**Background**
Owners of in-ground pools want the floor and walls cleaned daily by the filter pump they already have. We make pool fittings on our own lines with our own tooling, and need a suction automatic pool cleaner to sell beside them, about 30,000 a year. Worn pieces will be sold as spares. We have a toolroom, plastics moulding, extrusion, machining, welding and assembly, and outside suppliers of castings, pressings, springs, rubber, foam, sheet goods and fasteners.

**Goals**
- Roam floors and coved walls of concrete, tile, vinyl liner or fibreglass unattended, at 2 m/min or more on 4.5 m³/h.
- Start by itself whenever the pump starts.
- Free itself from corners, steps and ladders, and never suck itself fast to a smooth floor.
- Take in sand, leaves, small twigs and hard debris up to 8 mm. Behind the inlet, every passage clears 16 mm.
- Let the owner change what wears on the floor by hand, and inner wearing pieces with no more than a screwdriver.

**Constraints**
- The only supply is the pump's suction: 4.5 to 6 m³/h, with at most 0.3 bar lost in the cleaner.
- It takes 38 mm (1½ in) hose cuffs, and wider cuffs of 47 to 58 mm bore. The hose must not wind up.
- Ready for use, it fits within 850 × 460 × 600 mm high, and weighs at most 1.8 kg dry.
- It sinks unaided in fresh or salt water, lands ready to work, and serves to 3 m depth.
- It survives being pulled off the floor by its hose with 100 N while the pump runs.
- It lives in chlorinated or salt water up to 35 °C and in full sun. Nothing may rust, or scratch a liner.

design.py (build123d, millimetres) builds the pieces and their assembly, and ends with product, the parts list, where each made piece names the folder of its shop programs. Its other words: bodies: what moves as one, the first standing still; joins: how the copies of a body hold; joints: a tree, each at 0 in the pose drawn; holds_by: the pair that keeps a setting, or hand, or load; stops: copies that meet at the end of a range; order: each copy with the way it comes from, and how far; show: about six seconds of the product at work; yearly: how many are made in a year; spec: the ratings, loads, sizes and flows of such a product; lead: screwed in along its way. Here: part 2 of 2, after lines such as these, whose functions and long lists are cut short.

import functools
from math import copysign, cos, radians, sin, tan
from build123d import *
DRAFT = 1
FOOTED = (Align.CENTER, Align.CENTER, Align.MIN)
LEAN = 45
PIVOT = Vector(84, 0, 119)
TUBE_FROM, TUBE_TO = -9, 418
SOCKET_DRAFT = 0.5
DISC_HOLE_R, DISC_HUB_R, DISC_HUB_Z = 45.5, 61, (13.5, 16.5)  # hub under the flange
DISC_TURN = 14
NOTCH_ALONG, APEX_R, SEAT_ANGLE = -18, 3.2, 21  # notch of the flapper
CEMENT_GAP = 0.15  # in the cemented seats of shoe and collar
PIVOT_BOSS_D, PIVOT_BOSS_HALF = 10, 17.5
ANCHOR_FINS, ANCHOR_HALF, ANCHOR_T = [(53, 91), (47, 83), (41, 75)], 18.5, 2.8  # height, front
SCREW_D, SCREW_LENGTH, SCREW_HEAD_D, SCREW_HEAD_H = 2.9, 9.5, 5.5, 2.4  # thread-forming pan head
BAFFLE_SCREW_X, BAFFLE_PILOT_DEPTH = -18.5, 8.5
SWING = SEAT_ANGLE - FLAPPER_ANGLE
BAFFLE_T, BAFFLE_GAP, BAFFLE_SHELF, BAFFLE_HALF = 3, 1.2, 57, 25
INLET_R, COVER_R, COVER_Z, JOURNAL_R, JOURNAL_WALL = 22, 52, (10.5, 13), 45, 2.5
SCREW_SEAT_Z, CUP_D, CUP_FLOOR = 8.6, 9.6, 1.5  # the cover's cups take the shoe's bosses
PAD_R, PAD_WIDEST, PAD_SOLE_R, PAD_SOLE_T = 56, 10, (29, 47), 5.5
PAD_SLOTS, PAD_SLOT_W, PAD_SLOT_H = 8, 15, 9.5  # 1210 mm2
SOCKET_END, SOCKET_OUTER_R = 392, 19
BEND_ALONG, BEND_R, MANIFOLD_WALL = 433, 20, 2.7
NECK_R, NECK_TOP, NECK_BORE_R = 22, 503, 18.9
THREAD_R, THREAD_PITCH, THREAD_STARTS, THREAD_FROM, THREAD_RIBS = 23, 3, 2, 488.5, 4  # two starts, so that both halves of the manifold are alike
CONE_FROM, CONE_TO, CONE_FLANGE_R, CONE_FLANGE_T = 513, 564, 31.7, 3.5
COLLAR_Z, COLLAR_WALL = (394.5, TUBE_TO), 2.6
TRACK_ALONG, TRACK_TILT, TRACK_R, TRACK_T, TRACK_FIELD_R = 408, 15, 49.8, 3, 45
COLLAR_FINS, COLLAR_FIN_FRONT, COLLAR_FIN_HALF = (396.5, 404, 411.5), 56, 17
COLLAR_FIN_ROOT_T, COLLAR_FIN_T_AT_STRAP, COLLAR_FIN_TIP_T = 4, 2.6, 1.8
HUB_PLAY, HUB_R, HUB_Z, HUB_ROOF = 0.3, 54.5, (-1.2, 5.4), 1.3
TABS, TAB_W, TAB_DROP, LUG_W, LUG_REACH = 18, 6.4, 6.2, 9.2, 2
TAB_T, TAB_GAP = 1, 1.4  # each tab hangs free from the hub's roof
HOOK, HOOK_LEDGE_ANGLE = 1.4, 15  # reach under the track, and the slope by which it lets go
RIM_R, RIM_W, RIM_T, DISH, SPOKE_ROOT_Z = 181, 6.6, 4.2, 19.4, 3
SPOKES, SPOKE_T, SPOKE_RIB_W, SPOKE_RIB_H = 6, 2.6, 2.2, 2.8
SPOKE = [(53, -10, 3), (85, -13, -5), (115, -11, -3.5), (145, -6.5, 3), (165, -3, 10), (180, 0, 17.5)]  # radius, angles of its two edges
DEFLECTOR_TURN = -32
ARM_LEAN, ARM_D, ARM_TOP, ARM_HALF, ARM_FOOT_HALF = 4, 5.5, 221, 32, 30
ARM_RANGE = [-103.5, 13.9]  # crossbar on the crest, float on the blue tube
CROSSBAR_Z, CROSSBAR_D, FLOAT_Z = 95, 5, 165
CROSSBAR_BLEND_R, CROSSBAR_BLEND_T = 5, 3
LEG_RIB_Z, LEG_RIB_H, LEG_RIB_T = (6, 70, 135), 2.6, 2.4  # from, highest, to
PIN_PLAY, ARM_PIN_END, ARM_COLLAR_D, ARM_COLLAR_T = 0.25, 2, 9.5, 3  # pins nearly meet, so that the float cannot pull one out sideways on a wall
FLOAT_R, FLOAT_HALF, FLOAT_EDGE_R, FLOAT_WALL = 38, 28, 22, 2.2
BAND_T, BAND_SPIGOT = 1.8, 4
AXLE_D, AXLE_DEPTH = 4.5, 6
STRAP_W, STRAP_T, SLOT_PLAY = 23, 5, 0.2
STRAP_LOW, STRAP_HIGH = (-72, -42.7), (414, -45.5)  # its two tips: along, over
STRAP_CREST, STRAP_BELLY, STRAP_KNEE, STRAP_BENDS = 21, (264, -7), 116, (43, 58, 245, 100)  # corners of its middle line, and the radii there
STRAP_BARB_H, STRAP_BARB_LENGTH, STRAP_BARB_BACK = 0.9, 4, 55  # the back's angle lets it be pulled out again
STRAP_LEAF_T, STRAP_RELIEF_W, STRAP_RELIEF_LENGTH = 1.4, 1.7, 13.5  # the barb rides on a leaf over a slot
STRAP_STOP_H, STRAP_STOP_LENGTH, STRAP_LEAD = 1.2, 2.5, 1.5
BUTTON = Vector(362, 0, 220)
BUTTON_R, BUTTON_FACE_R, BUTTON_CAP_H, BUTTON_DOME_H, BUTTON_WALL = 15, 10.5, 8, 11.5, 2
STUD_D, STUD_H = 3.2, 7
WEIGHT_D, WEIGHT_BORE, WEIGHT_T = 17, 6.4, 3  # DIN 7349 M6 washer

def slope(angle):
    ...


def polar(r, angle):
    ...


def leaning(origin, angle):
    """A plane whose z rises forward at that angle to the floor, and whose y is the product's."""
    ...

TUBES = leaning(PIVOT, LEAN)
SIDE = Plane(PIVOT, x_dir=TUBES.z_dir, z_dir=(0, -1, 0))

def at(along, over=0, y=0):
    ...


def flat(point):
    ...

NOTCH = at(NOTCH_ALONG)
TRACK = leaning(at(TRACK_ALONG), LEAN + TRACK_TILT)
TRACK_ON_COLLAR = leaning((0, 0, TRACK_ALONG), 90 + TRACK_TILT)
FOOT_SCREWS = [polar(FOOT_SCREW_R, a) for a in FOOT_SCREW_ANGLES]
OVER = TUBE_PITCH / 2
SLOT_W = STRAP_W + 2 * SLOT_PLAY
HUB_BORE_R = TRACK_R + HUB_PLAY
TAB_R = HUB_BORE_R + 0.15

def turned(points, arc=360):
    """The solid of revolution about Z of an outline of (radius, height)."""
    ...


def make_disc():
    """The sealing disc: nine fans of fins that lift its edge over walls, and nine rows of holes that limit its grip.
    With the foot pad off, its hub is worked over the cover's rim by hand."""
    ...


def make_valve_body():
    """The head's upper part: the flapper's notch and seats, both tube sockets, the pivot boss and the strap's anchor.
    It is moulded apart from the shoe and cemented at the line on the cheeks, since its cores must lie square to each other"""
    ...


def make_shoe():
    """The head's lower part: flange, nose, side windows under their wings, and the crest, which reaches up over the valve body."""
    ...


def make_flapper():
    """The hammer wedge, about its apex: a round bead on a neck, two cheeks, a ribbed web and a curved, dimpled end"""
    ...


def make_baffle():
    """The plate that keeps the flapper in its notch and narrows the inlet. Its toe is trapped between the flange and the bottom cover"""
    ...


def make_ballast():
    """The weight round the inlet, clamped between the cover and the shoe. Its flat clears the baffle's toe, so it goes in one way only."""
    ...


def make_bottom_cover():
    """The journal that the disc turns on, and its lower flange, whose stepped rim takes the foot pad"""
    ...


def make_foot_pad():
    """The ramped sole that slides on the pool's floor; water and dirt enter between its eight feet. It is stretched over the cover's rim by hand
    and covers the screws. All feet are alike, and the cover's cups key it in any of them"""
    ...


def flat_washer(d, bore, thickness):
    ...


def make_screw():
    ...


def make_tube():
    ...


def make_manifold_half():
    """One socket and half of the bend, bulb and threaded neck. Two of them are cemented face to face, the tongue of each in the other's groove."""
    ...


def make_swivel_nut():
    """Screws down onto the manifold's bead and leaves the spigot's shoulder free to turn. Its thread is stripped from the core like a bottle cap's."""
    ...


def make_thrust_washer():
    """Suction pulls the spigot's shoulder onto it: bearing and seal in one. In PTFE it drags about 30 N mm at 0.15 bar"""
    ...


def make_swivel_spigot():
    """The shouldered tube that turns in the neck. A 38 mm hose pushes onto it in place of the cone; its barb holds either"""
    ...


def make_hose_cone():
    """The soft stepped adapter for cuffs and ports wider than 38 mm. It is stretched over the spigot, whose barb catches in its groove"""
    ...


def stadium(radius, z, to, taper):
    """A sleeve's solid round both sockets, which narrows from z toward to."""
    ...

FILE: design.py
def collar_sleeve():
    """The sleeve's outside: it narrows upward above the slanted track and downward below it."""
    low, high = COLLAR_Z
    outer = SOCKET_OUTER_R + COLLAR_WALL + 0.25
    with BuildPart() as sleeve:
        add(stadium(outer, low, high, SOCKET_DRAFT + 0.1).split(TRACK_ON_COLLAR, Keep.TOP))
        add(stadium(outer, high + 2, low, SOCKET_DRAFT + 0.1).split(TRACK_ON_COLLAR, Keep.BOTTOM))
    return sleeve.part


def collar_slot():
    """The strap's way through the collar's fins."""
    with BuildPart() as slot:
        with BuildSketch(Plane.XY.offset(COLLAR_FINS[-1] + COLLAR_FIN_ROOT_T / 2)):
            with Locations((-STRAP_HIGH[1] + STRAP_T / 2, 0)):
                Rectangle(14, SLOT_W, align=(Align.MAX, Align.CENTER))
        extrude(amount=-24, taper=-0.6)
    return slot.part


def make_collar():
    """Ties the two sockets together, and carries the deflector's slanted track and the strap's upper anchor."""
    low, high = COLLAR_Z
    half, mouth = TRACK_T / 2, SOCKET_OUTER_R + CEMENT_GAP
    root, tip = COLLAR_FIN_ROOT_T / 2, COLLAR_FIN_TIP_T / 2
    with BuildPart() as collar:
        for z in COLLAR_FINS:
            with BuildPart() as fin:
                with BuildSketch(Plane.XZ):
                    Polygon((30, z - root), (COLLAR_FIN_FRONT + 1, z - tip), (COLLAR_FIN_FRONT + 1, z + tip), (30, z + root), align=None)
                extrude(amount=COLLAR_FIN_HALF + 2, both=True)
                with BuildSketch(Plane.XY.offset(z)) as plan:
                    Polygon((31, -COLLAR_FIN_HALF - 0.6), (COLLAR_FIN_FRONT, -COLLAR_FIN_HALF), (COLLAR_FIN_FRONT, COLLAR_FIN_HALF), (31, COLLAR_FIN_HALF + 0.6), align=None)
                    fillet(plan.vertices().group_by(Axis.X)[-1], 5)
                extrude(amount=root + 1, both=True, mode=Mode.INTERSECT)
        add(collar_slot(), mode=Mode.SUBTRACT)
        add(collar_sleeve())
        with Locations(TRACK_ON_COLLAR):
            add(turned([(0, -half), (TRACK_R - 0.05, -half), (TRACK_R, 0.9 - half), (TRACK_R, half - 0.9), (TRACK_R - 0.6, half), (TRACK_FIELD_R + 0.6, half), (TRACK_FIELD_R, half + 0.8), (0, half + 0.8)]))
        add(stadium(mouth + 0.05, high, low + COLLAR_WALL, SOCKET_DRAFT + 0.1), mode=Mode.SUBTRACT)
        add(stadium(BEND_R + 0.7, high + 10, high, DRAFT), mode=Mode.SUBTRACT)
        with Locations((-OVER, 0, low - 2), (OVER, 0, low - 2)):
            hole = mouth - (high - low + 2) * slope(SOCKET_DRAFT)
            Cone(hole - 0.04, hole + 0.03, COLLAR_WALL + 2.5, align=FOOTED, mode=Mode.SUBTRACT)
    return collar.part


def dish(r):
    """Height of the spokes' middle surface at that radius."""
    return SPOKE_ROOT_Z + (DISH - SPOKE_ROOT_Z) * (r - HUB_R) / (RIM_R - RIM_W / 2 - HUB_R)


def spoke():
    """A swept blade that flares into the rim, with a rib under it."""
    ends = (HUB_R - 3, RIM_R + 1)
    rib = [(r, 0.5 * a + 0.5 * b, SPOKE_RIB_W / 2 / radians(r)) for r, a, b in SPOKE]
    with BuildPart() as blade:
        for edges, top, under in ((SPOKE, SPOKE_T / 2, SPOKE_T / 2), ([(r, mid - w, mid + w) for r, mid, w in rib], 0, SPOKE_T / 2 + SPOKE_RIB_H)):
            with BuildPart():
                with BuildSketch(Plane.XY.offset(-6)):
                    with BuildLine():
                        lead = Spline(*[polar(r, a) for r, a, _ in edges])
                        trail = Spline(*[polar(r, b) for r, _, b in edges])
                        RadiusArc(lead @ 0, trail @ 0, -edges[0][0])
                        RadiusArc(lead @ 1, trail @ 1, -edges[-1][0])
                    make_face()
                extrude(amount=DISH + 10)
                lift = under - SPOKE_T / 2
                add(turned([(ends[0], dish(ends[0]) - under + lift * 0.6), (ends[0] + 20, dish(ends[0] + 20) - under), (ends[1] - 35, dish(ends[1] - 35) - under),
                            (ends[1], dish(ends[1]) - under + lift), (ends[1], dish(ends[1]) + top), (ends[0], dish(ends[0]) + top)]), mode=Mode.INTERSECT)
    return blade.part


def hub_segment(outline, width):
    """A short length of a ring of that section, across X, with draft on both ends."""
    high, low = HUB_Z[1] + 1, -TAB_DROP - 1
    wide, narrow = width / 2, width / 2 - (high - low) * slope(DRAFT)
    with BuildPart() as segment:
        add(turned(outline, 360 / TABS).rotate(Axis.Z, -180 / TABS))
        with BuildSketch(Plane.YZ):
            Polygon((-narrow, low), (narrow, low), (wide, high), (-wide, high), align=None)
        extrude(amount=HUB_R, mode=Mode.INTERSECT)
    return segment.part


def make_deflector():
    """The wheel that rolls along walls and steps. Rigid lugs above and sprung tabs below hold its hub on the collar's track.
    About 100 N push it on, and it peels off again when one side of the rim is lifted."""
    low, high = HUB_Z
    roof, lug, back = high - HUB_ROOF, TRACK_T / 2 + 0.05, TAB_R + TAB_T
    ring, hook, reach = back + TAB_GAP, TRACK_R - HOOK, TRACK_R - LUG_REACH
    ledge = -lug - 0.05 - (TAB_R - hook) * slope(HOOK_LEDGE_ANGLE)
    hooked = [(back + 0.1, roof), (TAB_R + 0.05, roof), (TAB_R, -lug - 0.05), (hook, ledge), (hook, ledge - 0.6), (TAB_R + 0.1, -TAB_DROP), (back - 0.1, -TAB_DROP)]
    lugged = [(ring + 0.5, high), (reach + 0.5, high), (reach - 0.1, high - 0.6), (reach, lug), (HUB_BORE_R, lug), (HUB_BORE_R + 0.05, low + 0.4), (HUB_BORE_R + 0.45, low), (ring + 0.5, low)]
    with BuildPart() as wheel:
        add(turned([(ring + 0.1, low), (HUB_R - 0.1, low), (HUB_R, dish(HUB_R)), (HUB_R - 0.05, high - 0.6), (HUB_R - 0.8, high), (TAB_R + 0.1, high), (TAB_R + 0.05, roof), (ring, roof)]))
        tab, rest = hub_segment(hooked, TAB_W), hub_segment(lugged, LUG_W)
        with PolarLocations(0, TABS):
            add(tab)
        with PolarLocations(0, TABS, start_angle=180 / TABS):
            add(rest)
        with BuildSketch(Plane.XZ):
            with Locations((RIM_R, DISH)):
                SlotOverall(RIM_W, RIM_T)
        revolve()
        with PolarLocations(0, SPOKES):
            add(spoke())
    return wheel.part


# ---------------------------------------------------------------- float

def make_float_arm():
    """The hoop. Its two ends spring into the head's boss, where the ribbed legs keep them, and two short pins carry the float."""
    shoulder, seat = ARM_TOP - ARM_HALF, PIVOT_BOSS_HALF + 0.1
    with BuildPart() as arm:
        with BuildLine(Plane.YZ) as path:
            for side in (-1, 1):
                FilletPolyline((side * (seat + 1), 0), (side * ARM_FOOT_HALF, 0), (side * ARM_HALF, CROSSBAR_Z - 12), (side * ARM_HALF, shoulder), radius=4)
            ThreePointArc((-ARM_HALF, shoulder), (0, ARM_TOP), (ARM_HALF, shoulder))
        with BuildSketch(Plane.XZ.offset(seat + 1)):
            Circle(ARM_D / 2)
        sweep(path=path.wire())
        with Locations((0, 0, CROSSBAR_Z)):
            Cylinder(CROSSBAR_D / 2, 2 * ARM_HALF, rotation=(90, 0, 0))
        # a rib bows out along each leg, and the crossbar blends into it
        low, middle, high = LEG_RIB_Z
        with BuildSketch(Plane.YZ):
            with BuildLine():
                ThreePointArc((ARM_FOOT_HALF + 1.5, low), (ARM_HALF + ARM_D / 2 + LEG_RIB_H, middle), (ARM_HALF + 1.5, high))
                Polyline((ARM_HALF + 1.5, high), (ARM_HALF, middle), (ARM_FOOT_HALF + 1.5, low))
            make_face()
            mirror(about=Plane.YZ)
        extrude(amount=LEG_RIB_T / 2, both=True)
        with BuildSketch(Plane.YZ):
            centre, rise = ARM_HALF - ARM_D / 2 - CROSSBAR_BLEND_R + 0.6, CROSSBAR_D / 2 + CROSSBAR_BLEND_R - 0.6
            with Locations((centre, CROSSBAR_Z)):
                Rectangle(ARM_HALF - centre, 2 * rise, align=(Align.MIN, Align.CENTER))
            with Locations((centre, CROSSBAR_Z - rise), (centre, CROSSBAR_Z + rise)):
                Circle(CROSSBAR_BLEND_R, mode=Mode.SUBTRACT)
            mirror(about=Plane.YZ)
        extrude(amount=CROSSBAR_BLEND_T / 2, both=True)
        r, axle, pole = ARM_D / 2, AXLE_D / 2, FLOAT_HALF
        pin = turned([(0, ARM_PIN_END), (r - 0.8, ARM_PIN_END), (r - 0.1, ARM_PIN_END + 0.7), (r - 0.1, seat), (ARM_COLLAR_D / 2, seat), (ARM_COLLAR_D / 2, seat + ARM_COLLAR_T - 1.2),
                      (r - 0.3, seat + ARM_COLLAR_T), (0, seat + ARM_COLLAR_T)])
        stub = turned([(0, pole - AXLE_DEPTH), (axle - 0.7, pole - AXLE_DEPTH), (axle, pole - AXLE_DEPTH + 0.7), (axle, pole), (axle + 1.7, pole),
                       (axle + 1.7, pole + 0.9), (axle, pole + 2), (axle, ARM_HALF), (0, ARM_HALF)])
        for turn in (-90, 90):
            add(Rot(turn, 0, 0) * pin)
            add(Pos(0, 0, FLOAT_Z) * Rot(turn, 0, 0) * stub)
    return arm.part


def float_outline(inset):
    """Half of the float's section, so far inside its skin."""
    r, top = FLOAT_R - inset, FLOAT_HALF - inset
    with BuildSketch(Plane.XZ) as outline:
        with BuildLine():
            FilletPolyline((r, BAND_T / 2), (r - 0.6, top - 1.8), (0, top), radius=FLOAT_EDGE_R - inset)
            Polyline((0, top), (0, BAND_T / 2), (r, BAND_T / 2))
        make_face()
    return outline.sketch


def make_float_shell():
    """Half of the float, with a blind bearing at its pole."""
    bore, floor = AXLE_D / 2 + PIN_PLAY, FLOAT_HALF - AXLE_DEPTH - 0.4
    with BuildPart() as shell:
        revolve(float_outline(0))
        revolve(float_outline(FLOAT_WALL), mode=Mode.SUBTRACT)
        with Locations((0, 0, floor - 1.8)):
            Cone(bore + 1.6, bore + 1.9, AXLE_DEPTH + 1, align=FOOTED)
        add(turned([(0, floor), (bore - 0.05, floor), (bore + 0.05, FLOAT_HALF - 0.7), (bore + 0.7, FLOAT_HALF), (0, FLOAT_HALF + 1)]), mode=Mode.SUBTRACT)
    return shell.part


def make_float_band():
    """The joining ring of the float. Its spigots and its bulkhead, which makes two sealed rooms"""
    half, spigot = BAND_T / 2, FLOAT_R - FLOAT_WALL - 0.2
    top = half + BAND_SPIGOT
    with BuildPart() as band:
        with BuildSketch(Plane.XZ):
            upper = [(FLOAT_R, half), (spigot, half), (spigot - 0.1, top - 0.4), (spigot - 0.5, top), (spigot - 1.5, top), (spigot - 1.7, half), (0, half)]
            Polygon(*upper, *[(r, -z) for r, z in upper[::-1]], align=None)
        revolve()
    return band.part


# ---------------------------------------------------------------- strap

def strap_path():
    """The strap's middle line as it is fitted, straight at both anchors and through the button."""
    tip = at(*STRAP_HIGH)
    with BuildLine(Plane.XZ) as path:
        FilletPolyline(flat(at(*STRAP_LOW)), flat(at(STRAP_CREST, STRAP_LOW[1])), STRAP_BELLY, (BUTTON.X, STRAP_KNEE),
                       (BUTTON.X, tip.Z - (tip.X - BUTTON.X) * slope(LEAN)), flat(tip), radius=STRAP_BENDS)
    return path.wire()


def make_strap():
    """The bumper strap, with ribbed ends that click into the fins."""
    half, edge = STRAP_T / 2, STRAP_T / 2 - STRAP_W / 2 * slope(DRAFT)
    with BuildPart() as strap:
        with BuildSketch(TUBES.offset(STRAP_LOW[0])) as section:
            with Locations((-STRAP_LOW[1], 0)):
                Polygon((half, 0), (edge, STRAP_W / 2), (-edge, STRAP_W / 2), (-half, 0), (-edge, -STRAP_W / 2), (edge, -STRAP_W / 2), align=None)
            fillet([v for v in section.vertices() if abs(v.Y) > 1], 1.2)
        sweep(path=strap_path())
        # each end has a chamfered tip, a sprung barb behind the middle fin and a rib that stops on the first
        head_face = STRAP_LOW[1] - half
        first, second = [(z + way * ANCHOR_T / 2 - at(0, head_face).Z) / sin(radians(LEAN)) for (z, _), way in zip(ANCHOR_FINS, (1, -1))]
        ends = [(*STRAP_LOW, -1, first + STRAP_STOP_H, second), (*STRAP_HIGH, 1, COLLAR_FINS[0] - COLLAR_FIN_T_AT_STRAP / 2, COLLAR_FINS[1] + COLLAR_FIN_T_AT_STRAP / 2)]
        for tip, over, way, stop, ledge in ends:
            face, crest_at = over - half, ledge + way * STRAP_BARB_H / slope(STRAP_BARB_BACK)
            barb = [(ledge, face + 0.5), (ledge, face), (crest_at, face - STRAP_BARB_H), (crest_at + way * 0.6, face - STRAP_BARB_H),
                    (ledge + way * STRAP_BARB_LENGTH, face + 0.3), (ledge + way * STRAP_BARB_LENGTH, face + 0.5)]
            stop -= way * 0.1
            rib = [(stop - way * STRAP_STOP_LENGTH, face + 0.5), (stop - way * STRAP_STOP_LENGTH / 2, face - STRAP_STOP_H), (stop, face - STRAP_STOP_H), (stop, face + 0.5)]
            for outline in (barb, rib):
                with BuildSketch(SIDE):
                    Polygon(*outline[::way], align=None)
                extrude(amount=STRAP_W / 2 - 2, both=True, taper=0.6)
            with BuildSketch(SIDE):
                with Locations((ledge, face + STRAP_LEAF_T + STRAP_RELIEF_W / 2)):
                    SlotOverall(STRAP_RELIEF_LENGTH, STRAP_RELIEF_W)
            extrude(amount=STRAP_W / 2 + 1, both=True, taper=-0.5, mode=Mode.SUBTRACT)
            with BuildSketch(SIDE):
                for out in (-1, 1):
                    lead = [(tip, over + out * (half - STRAP_LEAD)), (tip, over + out * (half + STRAP_LEAD)), (tip - way * 3 * STRAP_LEAD, over + out * (half + STRAP_LEAD))]
                    Polygon(*lead[::way * out], align=None)
            extrude(amount=STRAP_W, both=True, mode=Mode.SUBTRACT)
        with Locations(BUTTON):
            Cylinder(STUD_D / 2 + 0.1, 2 * STRAP_T, rotation=(0, 90, 0), mode=Mode.SUBTRACT)
    return strap.part


def button_notch():
    with BuildPart() as notch:
        Box(2 * BUTTON_R + 2, STRAP_W + 0.3, STRAP_T + 0.1)
    return notch.part


def make_button_cap():
    """The flat side of the strap's button. Its stud passes through the strap into the dome."""
    with BuildPart() as cap:
        with BuildSketch(Plane.XZ) as section:
            Polygon((0, 0), (0, -BUTTON_CAP_H), (BUTTON_FACE_R, -BUTTON_CAP_H), (BUTTON_R - 0.4, -2.5), (BUTTON_R, 0), align=None)
            fillet([v for v in section.vertices() if v.X > 1 and v.Y < -1], 1.5)
            Polygon((0, 0), (0, BUTTON_WALL - BUTTON_CAP_H), (BUTTON_FACE_R - 1, BUTTON_WALL - BUTTON_CAP_H), (BUTTON_R - BUTTON_WALL - 0.4, -2),
                    (BUTTON_R - BUTTON_WALL, 0), align=None, mode=Mode.SUBTRACT)
        revolve()
        add(button_notch(), mode=Mode.SUBTRACT)
        add(turned([(0, 1 - BUTTON_CAP_H), (STUD_D / 2 + 0.12, 1 - BUTTON_CAP_H), (STUD_D / 2 - 0.05, STUD_H - 0.4), (STUD_D / 2 - 0.4, STUD_H), (0, STUD_H)]))
    return cap.part


def make_button_dome():
    """The round side of the button, which rubs on steps. It houses the weight."""
    seat, boss = STRAP_T / 2 + 0.05, WEIGHT_BORE / 2 - 0.1
    with BuildPart() as dome:
        with BuildSketch(Plane.XZ):
            with BuildLine():
                ball = (BUTTON_R ** 2 + BUTTON_DOME_H ** 2) / (2 * BUTTON_DOME_H)
                RadiusArc((0, BUTTON_DOME_H), (BUTTON_R, 0), ball)
                Line((BUTTON_R, 0), (BUTTON_R - BUTTON_WALL, 0))
                RadiusArc((0, BUTTON_DOME_H - BUTTON_WALL), (BUTTON_R - BUTTON_WALL, 0), ball - BUTTON_WALL)
                Line((0, BUTTON_DOME_H), (0, BUTTON_DOME_H - BUTTON_WALL))
            make_face()
        revolve()
        add(button_notch(), mode=Mode.SUBTRACT)
        shelf = seat + WEIGHT_T + 0.05
        add(turned([(STUD_D / 2 + 0.3, seat), (boss - 0.3, seat), (boss, seat + 0.4), (boss, shelf), (boss + 0.7, shelf),
                    (boss + 0.8, BUTTON_DOME_H - 1.6), (STUD_D / 2 - 0.05, BUTTON_DOME_H - 1), (STUD_D / 2 + 0.05, seat + 0.3)]))
    return dome.part


def make_button_weight():
    return flat_washer(WEIGHT_D, WEIGHT_BORE, WEIGHT_T)


# ---------------------------------------------------------------- places

ON_TUBES = TUBES.location
ARM = leaning(PIVOT, 90 - ARM_LEAN).location
FLOAT = ARM * Pos(0, 0, FLOAT_Z)
FLAPPER = Pos(NOTCH) * Rot(0, -LEAN - SWING, 0)
ON_BUTTON = Pos(BUTTON) * Rot(0, 90, 0)

if __name__ == "__main__":
    tube, manifold_half, float_shell, screw = make_tube(), make_manifold_half(), make_float_shell(), make_screw()
    assembly = Compound(children=[
        Location() * make_shoe(),  # Shoe-1
        Location() * make_valve_body(),  # Valve body-1
        Rot(0, 0, DISC_TURN) * make_disc(),  # Disc-1
        FLAPPER * make_flapper(),  # Flapper-1
        Location() * make_baffle(),  # Baffle-1
        Pos(BAFFLE_SCREW_X, 0, BAFFLE_SHELF - BAFFLE_T) * Rot(180, 0, 0) * screw,  # Screw-1
        Pos(0, 0, COVER_Z[1]) * make_ballast(),  # Ballast-1
        Location() * make_bottom_cover(),  # Bottom cover-1
        *[Pos(x, y, SCREW_SEAT_Z) * Rot(180, 0, 0) * screw for x, y in FOOT_SCREWS],  # Screw
        Location() * make_foot_pad(),  # Foot pad-1
        ON_TUBES * Pos(-OVER, 0, TUBE_FROM) * tube,  # Blue tube-1
        ON_TUBES * Pos(OVER, 0, TUBE_FROM) * tube,  # White tube-1
        ON_TUBES * manifold_half,  # Manifold half-1
        ON_TUBES * Rot(0, 0, 180) * manifold_half,  # Manifold half-2
        ON_TUBES * make_collar(),  # Collar-1
        ON_TUBES * Pos(0, 0, NECK_TOP) * make_thrust_washer(),  # Thrust washer-1
        ON_TUBES * make_swivel_spigot(),  # Swivel spigot-1
        ON_TUBES * make_swivel_nut(),  # Swivel nut-1
        ON_TUBES * make_hose_cone(),  # Hose cone-1
        TRACK.location * Rot(0, 0, DEFLECTOR_TURN) * make_deflector(),  # Deflector-1
        ARM * make_float_arm(),  # Float arm-1
        FLOAT * Rot(90, 0, 0) * float_shell,  # Float shell-1
        FLOAT * Rot(-90, 0, 0) * float_shell,  # Float shell-2
        FLOAT * Rot(90, 0, 0) * make_float_band(),  # Float band-1
        Location() * make_strap(),  # Strap-1
        ON_BUTTON * make_button_cap(),  # Button cap-1
        ON_BUTTON * make_button_dome(),  # Button dome-1
        ON_BUTTON * Pos(0, 0, STRAP_T / 2 + 0.1) * make_button_weight(),  # Button weight-1
    ])

WHITE, NAVY, BLUE, RED = "#f3f3ef plastic", "#16307c plastic", "#12508f plastic", "#e5391f plastic"


def made(name, material, finish, folder=None):
    return name, {"folder": folder or name.lower().replace(" ", "_"), "material": material, "finish": finish}


UP_TUBES, DOWN = TUBES.z_dir, [0, 0, -1]
OUT_OF_CHAMBER = leaning(NOTCH, LEAN + SEAT_ANGLE).z_dir

product = {
    "name": "Twin-tube suction pool cleaner",
    "yearly": 30000,
    "pieces": dict([
        made("Shoe", "ASA", WHITE),
        made("Valve body", "ASA", WHITE),
        made("Disc", "TPU", "#1d3f86 plastic"),
        made("Flapper", "TPU", "#d9d9d2 plastic"),
        made("Baffle", "ASA", WHITE),
        made("Bottom cover", "ASA", WHITE),
        made("Foot pad", "TPU", NAVY),
        made("Ballast", "stainless steel 316", "stainless steel 316"),
        made("Blue tube", "PVC", BLUE, "tube"),
        made("White tube", "PVC", "#ececf2 plastic", "tube"),
        made("Manifold half", "ASA", NAVY),
        made("Collar", "ASA", RED),
        made("Thrust washer", "PTFE", WHITE),
        made("Swivel spigot", "acetal (POM)", WHITE),
        made("Swivel nut", "PP", "#17458a plastic"),
        made("Hose cone", "TPE", WHITE),
        made("Deflector", "PP", BLUE),
        made("Float arm", "PP", "#17458a plastic"),
        made("Float shell", "ASA", RED),
        made("Float band", "ASA", WHITE),
        made("Strap", "LDPE", RED),
        made("Button cap", "ASA", BLUE),
        made("Button dome", "ASA", BLUE),
        ("Button weight", {"bought": "DIN 7349 M6 heavy washer, stainless A4", "material": "stainless steel 316", "finish": "stainless steel 316", "grams": 4.6}),
        ("Screw", {"bought": f"TAPPING {SCREW_D}x{SCREW_LENGTH}", "material": "stainless steel 316", "finish": "stainless steel 316"}),
    ]),
    "bodies": {
        "frame": ["Shoe-1"],
        "disc": ["Disc-1"],
        "flapper": ["Flapper-1"],
        "float arm": ["Float arm-1"],
        "float": ["Float shell-1", "Float shell-2", "Float band-1"],
        "deflector": ["Deflector-1"],
        "swivel": ["Swivel spigot-1", "Hose cone-1"],
    },
    "joins": [
        ["Valve body-1", "Shoe-1", "glue"],
        ["Foot pad-1", "Bottom cover-1", "snap"],
        ["Blue tube-1", "Valve body-1", "glue"],
        ["White tube-1", "Valve body-1", "glue"],
        ["Manifold half-1", "Manifold half-2", "glue"],
        ["White tube-1", "Manifold half-1", "glue"],
        ["Blue tube-1", "Manifold half-2", "glue"],
        ["Collar-1", "Manifold half-1", "glue"],
        ["Collar-1", "Manifold half-2", "glue"],
        # the nut is held by its moulded thread; only the pips that keep it tight snap
        ["Swivel nut-1", "Manifold half-1", "snap"],
        ["Swivel nut-1", "Manifold half-2", "snap"],
        ["Hose cone-1", "Swivel spigot-1", "snap"],
        ["Float shell-1", "Float band-1", "weld"],
        ["Float shell-2", "Float band-1", "weld"],
        ["Strap-1", "Valve body-1", "snap"],
        ["Strap-1", "Collar-1", "snap"],
        ["Button cap-1", "Button dome-1", "glue"],
        # the deflector still turns: its hooks snap over the track and then run under it
        ["Deflector-1", "Collar-1", "snap"],
    ],
    "joints": [
        {"name": "disc", "type": "hinge", "on": "frame", "moves": "disc", "at": [0, 0, sum(DISC_HUB_Z) / 2], "axis": [0, 0, 1]},
        # the flapper has no pin: it rocks loose in its notch, and the baffle keeps it there
        {"name": "flapper", "type": "hinge", "on": "frame", "moves": "flapper", "at": NOTCH, "axis": [0, 1, 0], "range": [0, 2 * SWING], "holds_by": "load"},
        {"name": "float arm", "type": "hinge", "on": "frame", "moves": "float arm", "at": PIVOT, "axis": [0, 1, 0], "range": ARM_RANGE, "holds_by": "load"},
        {"name": "float", "type": "hinge", "on": "float arm", "moves": "float", "at": FLOAT.position, "axis": [0, 1, 0]},
        {"name": "deflector", "type": "hinge", "on": "frame", "moves": "deflector", "at": TRACK.origin, "axis": TRACK.z_dir},
        {"name": "swivel", "type": "hinge", "on": "frame", "moves": "swivel", "at": at(NECK_TOP), "axis": UP_TUBES},
    ],
    "stops": [
        {"joint": "flapper", "at": 0, "between": ["Flapper-1", "Valve body-1"]},
        {"joint": "flapper", "at": 2 * SWING, "between": ["Flapper-1", "Valve body-1"]},
        {"joint": "float arm", "at": ARM_RANGE[0], "between": ["Float arm-1", "Shoe-1"]},
        {"joint": "float arm", "at": ARM_RANGE[1], "between": ["Float band-1", "Blue tube-1"]},
    ],
    "order": [
        {"put": ["Shoe-1"]},
        {"put": ["Valve body-1"], "from": [1, 0, 0], "travel": 90},
        {"put": ["Flapper-1"], "path": [-UP_TUBES * 12, -OUT_OF_CHAMBER * 110]},
        {"put": ["Baffle-1"], "from": DOWN, "travel": 70},
        {"put": ["Screw-1"], "from": DOWN, "travel": 70},
        {"put": ["Ballast-1"], "from": DOWN, "travel": 20},
        {"put": ["Disc-1"], "from": DOWN, "travel": 20},
        {"put": ["Bottom cover-1"], "from": DOWN, "travel": 25},
        {"put": [f"Screw-{k + 2}" for k in range(len(FOOT_SCREWS))], "from": DOWN, "travel": 25},
        {"put": ["Foot pad-1"], "from": DOWN, "travel": 20},
        # the hoop's legs are spread 16 mm each and spring in sideways, which can also be done on the finished cleaner
        {"put": ["Float arm-1"], "from": UP_TUBES, "travel": 30},
        {"put": ["Blue tube-1", "White tube-1"], "from": UP_TUBES, "travel": 40},
        {"group": "strap", "steps": [
            {"put": ["Button dome-1"]},
            {"put": ["Button weight-1"], "from": [-1, 0, 0], "travel": 15},
            {"put": ["Strap-1"], "from": [-1, 0, 0], "travel": 15},
            {"put": ["Button cap-1"], "from": [-1, 0, 0], "travel": 20}]},
        # the strap bends, so both its ends can also be pushed in last
        {"put": ["@strap"], "from": UP_TUBES, "travel": 40},
        {"group": "manifold", "steps": [
            {"put": ["Manifold half-1"]},
            {"put": ["Manifold half-2"], "from": -TUBES.x_dir, "travel": 20},
            {"put": ["Collar-1"], "from": -UP_TUBES, "travel": 40},
            {"put": ["Thrust washer-1"], "from": UP_TUBES, "travel": 10},
            {"put": ["Swivel spigot-1"], "from": UP_TUBES, "travel": 20},
            {"put": ["Swivel nut-1"], "path": [UP_TUBES * 15, UP_TUBES * 50], "lead": THREAD_STARTS * THREAD_PITCH, "at": at(NECK_TOP)}]},
        {"put": ["@manifold"], "from": UP_TUBES, "travel": 40},
        {"put": ["Deflector-1"], "path": [TRACK.z_dir * 10, UP_TUBES * 20 + TUBES.x_dir * 2.5, UP_TUBES * 130]},
        {"put": ["Hose cone-1"], "from": UP_TUBES, "travel": 40},
        {"group": "float", "steps": [
            {"put": ["Float band-1"]},
            {"put": ["Float shell-1"], "from": [0, -1, 0], "travel": 15},
            {"put": ["Float shell-2"], "from": [0, 1, 0], "travel": 15}]},
        # the hoop is spread to let the float in
        {"put": ["@float"], "from": [-1, 0, 0], "travel": 60},
    ],
    "show": [
        {"move": {"flapper": 2 * SWING * (k % 2), "disc": 8 * k, "deflector": 15 * k, "swivel": -15 * k, "float": 15 * k, "float arm": 56 * cos(radians(38 + 15 * k)) - 44}, "seconds": 0.25, "steady": True}
        for k in range(1, 25)
    ],
    # No motors, cables or boards: the pool pump's suction, 4.5 to 6 m3/h, is the only supply, and the flapper the only driven part.
    # In water the float lifts about 155 g and the rest, with its ballast, weighs about 225 g low in the head: it sinks disc first, with 70 g to spare.
    "spec": {
        "grams": 1500,
        "loads": [{"on": copy, "newtons": 100, "way": UP_TUBES} for copy in ("Swivel spigot-1", "Hose cone-1")],  # pulled off the floor by its hose while the pump runs
        "flows": [
            {"of": "water", "bar": 0.3, "in": [PAD_R - 4, 0, PAD_SLOT_H / 2], "out": at(CONE_TO - 3), "bore": 8},  # from the floor, between the pad's feet
            {"of": "water", "bar": 0.3, "in": [0, 0, COVER_Z[1]], "out": at(CONE_TO - 3), "bore": 16},  # behind the inlet nothing lodges that the pad or the windows let in
        ],
    },
}
